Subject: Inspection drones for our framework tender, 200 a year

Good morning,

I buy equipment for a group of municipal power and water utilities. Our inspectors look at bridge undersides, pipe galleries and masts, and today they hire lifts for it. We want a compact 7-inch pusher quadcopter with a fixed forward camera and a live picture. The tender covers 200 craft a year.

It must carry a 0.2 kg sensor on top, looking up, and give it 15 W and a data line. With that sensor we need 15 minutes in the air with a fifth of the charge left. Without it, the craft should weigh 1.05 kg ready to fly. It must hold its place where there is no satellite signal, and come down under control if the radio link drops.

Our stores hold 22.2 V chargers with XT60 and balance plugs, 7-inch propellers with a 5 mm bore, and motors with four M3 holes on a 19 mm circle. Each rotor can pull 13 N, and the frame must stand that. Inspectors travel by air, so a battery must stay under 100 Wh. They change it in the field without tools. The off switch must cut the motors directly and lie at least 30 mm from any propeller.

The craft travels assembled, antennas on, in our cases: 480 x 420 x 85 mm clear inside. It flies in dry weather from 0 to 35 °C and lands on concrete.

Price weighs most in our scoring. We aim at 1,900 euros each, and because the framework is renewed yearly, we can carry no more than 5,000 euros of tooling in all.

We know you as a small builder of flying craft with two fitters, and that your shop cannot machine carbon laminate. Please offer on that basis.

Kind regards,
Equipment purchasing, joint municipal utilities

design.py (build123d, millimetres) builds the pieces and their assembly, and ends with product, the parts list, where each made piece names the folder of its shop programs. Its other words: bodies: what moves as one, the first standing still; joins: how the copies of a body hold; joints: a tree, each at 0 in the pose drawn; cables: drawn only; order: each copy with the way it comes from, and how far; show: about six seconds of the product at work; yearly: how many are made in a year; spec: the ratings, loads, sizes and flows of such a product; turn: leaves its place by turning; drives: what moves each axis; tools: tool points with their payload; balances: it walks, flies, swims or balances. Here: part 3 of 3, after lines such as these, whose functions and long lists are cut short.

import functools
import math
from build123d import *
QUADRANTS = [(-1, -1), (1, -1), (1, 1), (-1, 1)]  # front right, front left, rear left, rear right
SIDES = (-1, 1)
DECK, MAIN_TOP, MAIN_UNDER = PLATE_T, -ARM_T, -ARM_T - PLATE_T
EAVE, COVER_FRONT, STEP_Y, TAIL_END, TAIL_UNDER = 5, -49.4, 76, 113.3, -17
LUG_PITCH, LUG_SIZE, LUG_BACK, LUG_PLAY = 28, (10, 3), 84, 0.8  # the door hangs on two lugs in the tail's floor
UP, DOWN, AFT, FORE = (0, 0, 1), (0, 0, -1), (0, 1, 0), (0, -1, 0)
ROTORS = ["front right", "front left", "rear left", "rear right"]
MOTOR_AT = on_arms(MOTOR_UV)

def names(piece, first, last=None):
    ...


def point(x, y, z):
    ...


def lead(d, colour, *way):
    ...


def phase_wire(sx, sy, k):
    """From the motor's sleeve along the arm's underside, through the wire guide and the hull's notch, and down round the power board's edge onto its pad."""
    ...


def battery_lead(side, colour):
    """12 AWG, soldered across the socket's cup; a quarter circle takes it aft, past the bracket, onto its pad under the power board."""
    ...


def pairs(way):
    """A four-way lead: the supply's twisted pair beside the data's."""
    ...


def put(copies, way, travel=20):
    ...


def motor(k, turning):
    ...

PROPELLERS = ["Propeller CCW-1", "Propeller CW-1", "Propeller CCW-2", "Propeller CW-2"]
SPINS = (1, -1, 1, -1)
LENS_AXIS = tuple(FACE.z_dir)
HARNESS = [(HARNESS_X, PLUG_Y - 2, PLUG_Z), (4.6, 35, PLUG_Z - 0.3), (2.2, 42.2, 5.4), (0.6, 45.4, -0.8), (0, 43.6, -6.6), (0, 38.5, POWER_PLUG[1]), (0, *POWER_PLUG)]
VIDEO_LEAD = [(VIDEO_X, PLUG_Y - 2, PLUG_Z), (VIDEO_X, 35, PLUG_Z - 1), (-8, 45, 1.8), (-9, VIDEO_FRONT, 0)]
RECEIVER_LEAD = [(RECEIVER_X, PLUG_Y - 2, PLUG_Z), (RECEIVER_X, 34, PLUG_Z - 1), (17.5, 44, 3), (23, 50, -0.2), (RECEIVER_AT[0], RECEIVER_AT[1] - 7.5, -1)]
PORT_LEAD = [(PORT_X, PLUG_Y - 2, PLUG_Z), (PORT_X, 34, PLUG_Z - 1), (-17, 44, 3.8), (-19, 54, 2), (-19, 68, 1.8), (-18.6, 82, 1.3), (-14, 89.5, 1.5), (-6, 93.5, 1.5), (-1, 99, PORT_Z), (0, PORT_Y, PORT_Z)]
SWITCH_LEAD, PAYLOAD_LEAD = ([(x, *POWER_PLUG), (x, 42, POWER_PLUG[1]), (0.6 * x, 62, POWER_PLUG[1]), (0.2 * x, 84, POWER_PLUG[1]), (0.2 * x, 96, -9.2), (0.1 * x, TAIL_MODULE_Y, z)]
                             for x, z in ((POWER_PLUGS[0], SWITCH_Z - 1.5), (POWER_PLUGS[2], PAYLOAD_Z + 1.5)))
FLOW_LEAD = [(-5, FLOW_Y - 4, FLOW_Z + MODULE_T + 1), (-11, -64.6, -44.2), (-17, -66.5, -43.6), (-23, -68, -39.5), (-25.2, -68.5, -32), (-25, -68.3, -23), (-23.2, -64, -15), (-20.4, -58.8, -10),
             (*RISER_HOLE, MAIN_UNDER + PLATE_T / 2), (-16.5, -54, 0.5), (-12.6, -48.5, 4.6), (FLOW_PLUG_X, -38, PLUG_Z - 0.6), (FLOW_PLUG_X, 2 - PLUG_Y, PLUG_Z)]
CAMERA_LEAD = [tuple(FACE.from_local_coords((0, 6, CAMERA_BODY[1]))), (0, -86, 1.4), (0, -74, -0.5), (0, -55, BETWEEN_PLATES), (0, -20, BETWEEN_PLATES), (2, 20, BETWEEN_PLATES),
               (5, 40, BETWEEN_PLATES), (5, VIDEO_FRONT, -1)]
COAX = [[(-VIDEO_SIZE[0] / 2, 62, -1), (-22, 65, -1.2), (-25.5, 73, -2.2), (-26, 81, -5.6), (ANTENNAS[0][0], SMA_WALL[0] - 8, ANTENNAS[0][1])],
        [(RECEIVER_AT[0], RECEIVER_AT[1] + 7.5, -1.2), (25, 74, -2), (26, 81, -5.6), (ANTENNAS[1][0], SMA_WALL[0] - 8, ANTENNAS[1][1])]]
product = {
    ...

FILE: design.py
    # Power switch: in the tail, 40 mm from the nearest blade. By its lead it works four transistors in the battery's return, which cut all, the drives too, with no
    # processor between, and charge the capacitor softly. The battery is changed with the switch off.
    # The shunt's filtered signal has the flight controller hold the four throttles to 60 A in all. The handset's arming switch stops the motors.
    # On a lost link the flight controller holds its place by flow sensor and barometer for 10 s, then sinks at 1 m/s, and stops the motors only on the ground.
    # Four motors: one bridge of the power board each, 40 A peak, by three 18 AWG phase wires; back-EMF gives the rotor's position, and the bridge brakes.
    # The power board's heat goes through two gap pads and the main plate into the arms.
    # Flight controller: VBAT through a 2 A fuse, four throttle lines, the current signal and the payload's serial line by the eight-way harness.
    # It makes 9 V 1 A, 5 V 1 A and 3.3 V 0.3 A; its 5 V converter and USB each feed that rail through a diode.
    # Video transmitter: 9 V and a serial port by its lead and six-way plug; it feeds the camera by the camera lead, and the right antenna by coax.
    # Its 6 W go through the thermal pad and the main plate into the arms, in the rotors' inflow: 21 K of rise in a hover, 30 K on the ground.
    # Receiver: 5 V and a serial port by its lead; the left antenna by coax. Flow and range sensor: 5 V and a serial port by its lead. Service port: USB by its lead and five-way plug.
    # Payload socket: VBAT through its own 1 A fuse, and the serial line, by its lead from the power board.
    # The power wires are soldered flat on plated-through pads under the power board, in the open, before the hull goes on; signal leads end in keyed JST-SH plugs
    "cables": [
        *[phase_wire(sx, sy, k) for sx, sy in QUADRANTS for k in range(3)],
        *[battery_lead(side, colour) for side, colour in zip(SIDES, ("black", "red"))],
        lead(2.2, "white", *HARNESS), lead(1.8, "grey", *VIDEO_LEAD), *pairs(RECEIVER_LEAD), *pairs(FLOW_LEAD), lead(1.8, "black", *PORT_LEAD), lead(1.8, "black", *CAMERA_LEAD),
        *pairs(SWITCH_LEAD), *pairs(PAYLOAD_LEAD), *[lead(1.2, "black", *way) for way in COAX],
    ],
    "order": [
        {"put": ["Main plate-1"]},
        put(names("Press nut", 1, 10), DOWN), put(names("Press nut", 11, 14), UP), put(names("Cable grommet", 1, 2), UP),
        put(names("Arm", 1, 4), UP),
        {"group": "top plate", "steps": [{"put": ["Top plate-1"]}, put(names("Press nut", 15, 22), DOWN)]}, put(["@top plate"], UP),
        put(names("Frame screw", 1, 4), UP), put(names("Root bolt", 1, 4), UP), put(["Capacitor pad-1"], DOWN), put(names("Gap pad", 1, 2), DOWN),
        {"group": "power board", "steps": [{"put": ["Power board-1"]}, put(["Capacitor-1"], DOWN)]},
        put(names("Board spacer", 1, 4), DOWN), put(["@power board"], DOWN), put(names("Frame screw", 5, 8), DOWN),
        *[put(motor(k, False) + motor(k, True), DOWN) for k in range(1, 5)], put(names("Motor screw", 1, 16), UP),
        put(names("Wire guide", 1, 4), DOWN), put(names("Guide nut", 1, 4), DOWN),  # after the phase wires are soldered
        {"group": "battery socket", "steps": [
            {"put": ["Socket bracket-1"]}, put(names("Insert", 10, 13), UP), put(names("Small insert", 1, 2), UP, 50), put(names("Small insert", 3, 4), FORE),
            put(["Battery socket-1", *names("Socket pin", 1, 2)], FORE), put(names("Float screw", 1, 2), FORE),
            {"put": ["Flow sensor-1"], "path": [[0, 0, 6], [0, 30, 0]]}, put(names("Belly screw", 1, 2), UP, 50)]},
        put(["@battery socket"], DOWN), put(names("Short screw", 1, 2), UP),
        {"group": "flight controller", "steps": [{"put": ["Flight controller-1"]}, put(names("Grommet", 1, 4), UP), put(names("Grommet sleeve", 1, 4), DOWN)]},
        put(["@flight controller"], UP), put(names("Stack washer", 1, 4), UP), put(names("Stack screw", 1, 4), UP),
        put(["Thermal pad-1"], UP), put(["Video transmitter-1"], UP), put(names("Module screw", 1, 4), DOWN), put(["Receiver tape-1"], UP), put(["Receiver-1"], UP),
        {"group": "camera", "steps": [{"put": ["Camera bracket-1"]}, put(["Camera-1", "Camera lens-1"], LENS_AXIS),
                                      put(names("Module screw", 5, 6), (-1, 0, 0)), put(names("Module screw", 7, 8), (1, 0, 0))]},
        put(["@camera"], UP, 30), put(names("Frame screw", 9, 10), UP),
        {"group": "tail", "steps": [{"put": ["Antenna bracket-1"]}, put(names("Small insert", 5, 10), AFT), put(names("Antenna socket", 1, 2), FORE), put(names("Socket nut", 1, 2), AFT),
                                    *[put([unit], AFT) for unit in ("Service port-1", "Power switch-1", "Payload socket-1")], put(names("Tail screw", 1, 6), AFT)]},
        put(["@tail"], UP), put(names("Short screw", 3, 4), UP),
        {"group": "hull", "steps": [{"put": ["Hull-1"]}, put(names("Insert", 1, 4), UP), put(names("Insert", 5, 6), FORE), put(["Insert-7"], AFT),
                                    put(["Sensor glass-1"], DOWN), put(names("Foot", 1, 4), DOWN)]},
        put(["@hull"], DOWN, 60), put(names("Short screw", 5, 8), UP),
        put(["Nose cowl-1"], FORE, 90), put(names("Short screw", 9, 10), UP), put(names("Short screw", 11, 12), FORE, 45),
        put(names("Antenna", 1, 2), AFT),
        {"group": "cover", "steps": [{"put": ["Cover-1"]}, put(names("Insert", 8, 9), DOWN)]},
        put(["@cover"], UP, 30), put(names("Shoulder screw", 1, 2), UP), put(names("Short screw", 13, 14), DOWN),
        put(PROPELLERS, DOWN), put(names("Propeller nut", 1, 4), DOWN),
        {"group": "battery", "steps": [{"put": ["Battery-1"]}, put(["Pull loop-1"], AFT)]}, put(["@battery"], AFT, 205),
        {"group": "door", "steps": [{"put": ["Battery door-1"]}, put(["Battery pad-1"], FORE), put(["Screw keeper-1"], FORE)]},
        {**put(["@door"], DOWN, 45), "turn": {"at": point(0, LUG_BACK, TAIL_UNDER), "axis": [1, 0, 0], "angle": 12}},
        put(["Friction ring-1"], AFT), put(["Thumb screw-1"], AFT, 30),
    ],
    "show": [{"move": {name: spin * turns * 360 for name, spin in zip(ROTORS, SPINS)}, "seconds": seconds, "steady": True} for turns, seconds in ((1, 1.5), (4, 1.5), (14, 3))],
    "spec": {"grams": 1050, "volts": 22.2, "mates": [["Arm-1", "PCD 19"]],
             "loads": [{"on": arm, "newtons": 13, "way": list(UP), "at": point(*at, MAIN_TOP)} for arm, at in zip(names("Arm", 1, 4), MOTOR_AT)]},
}
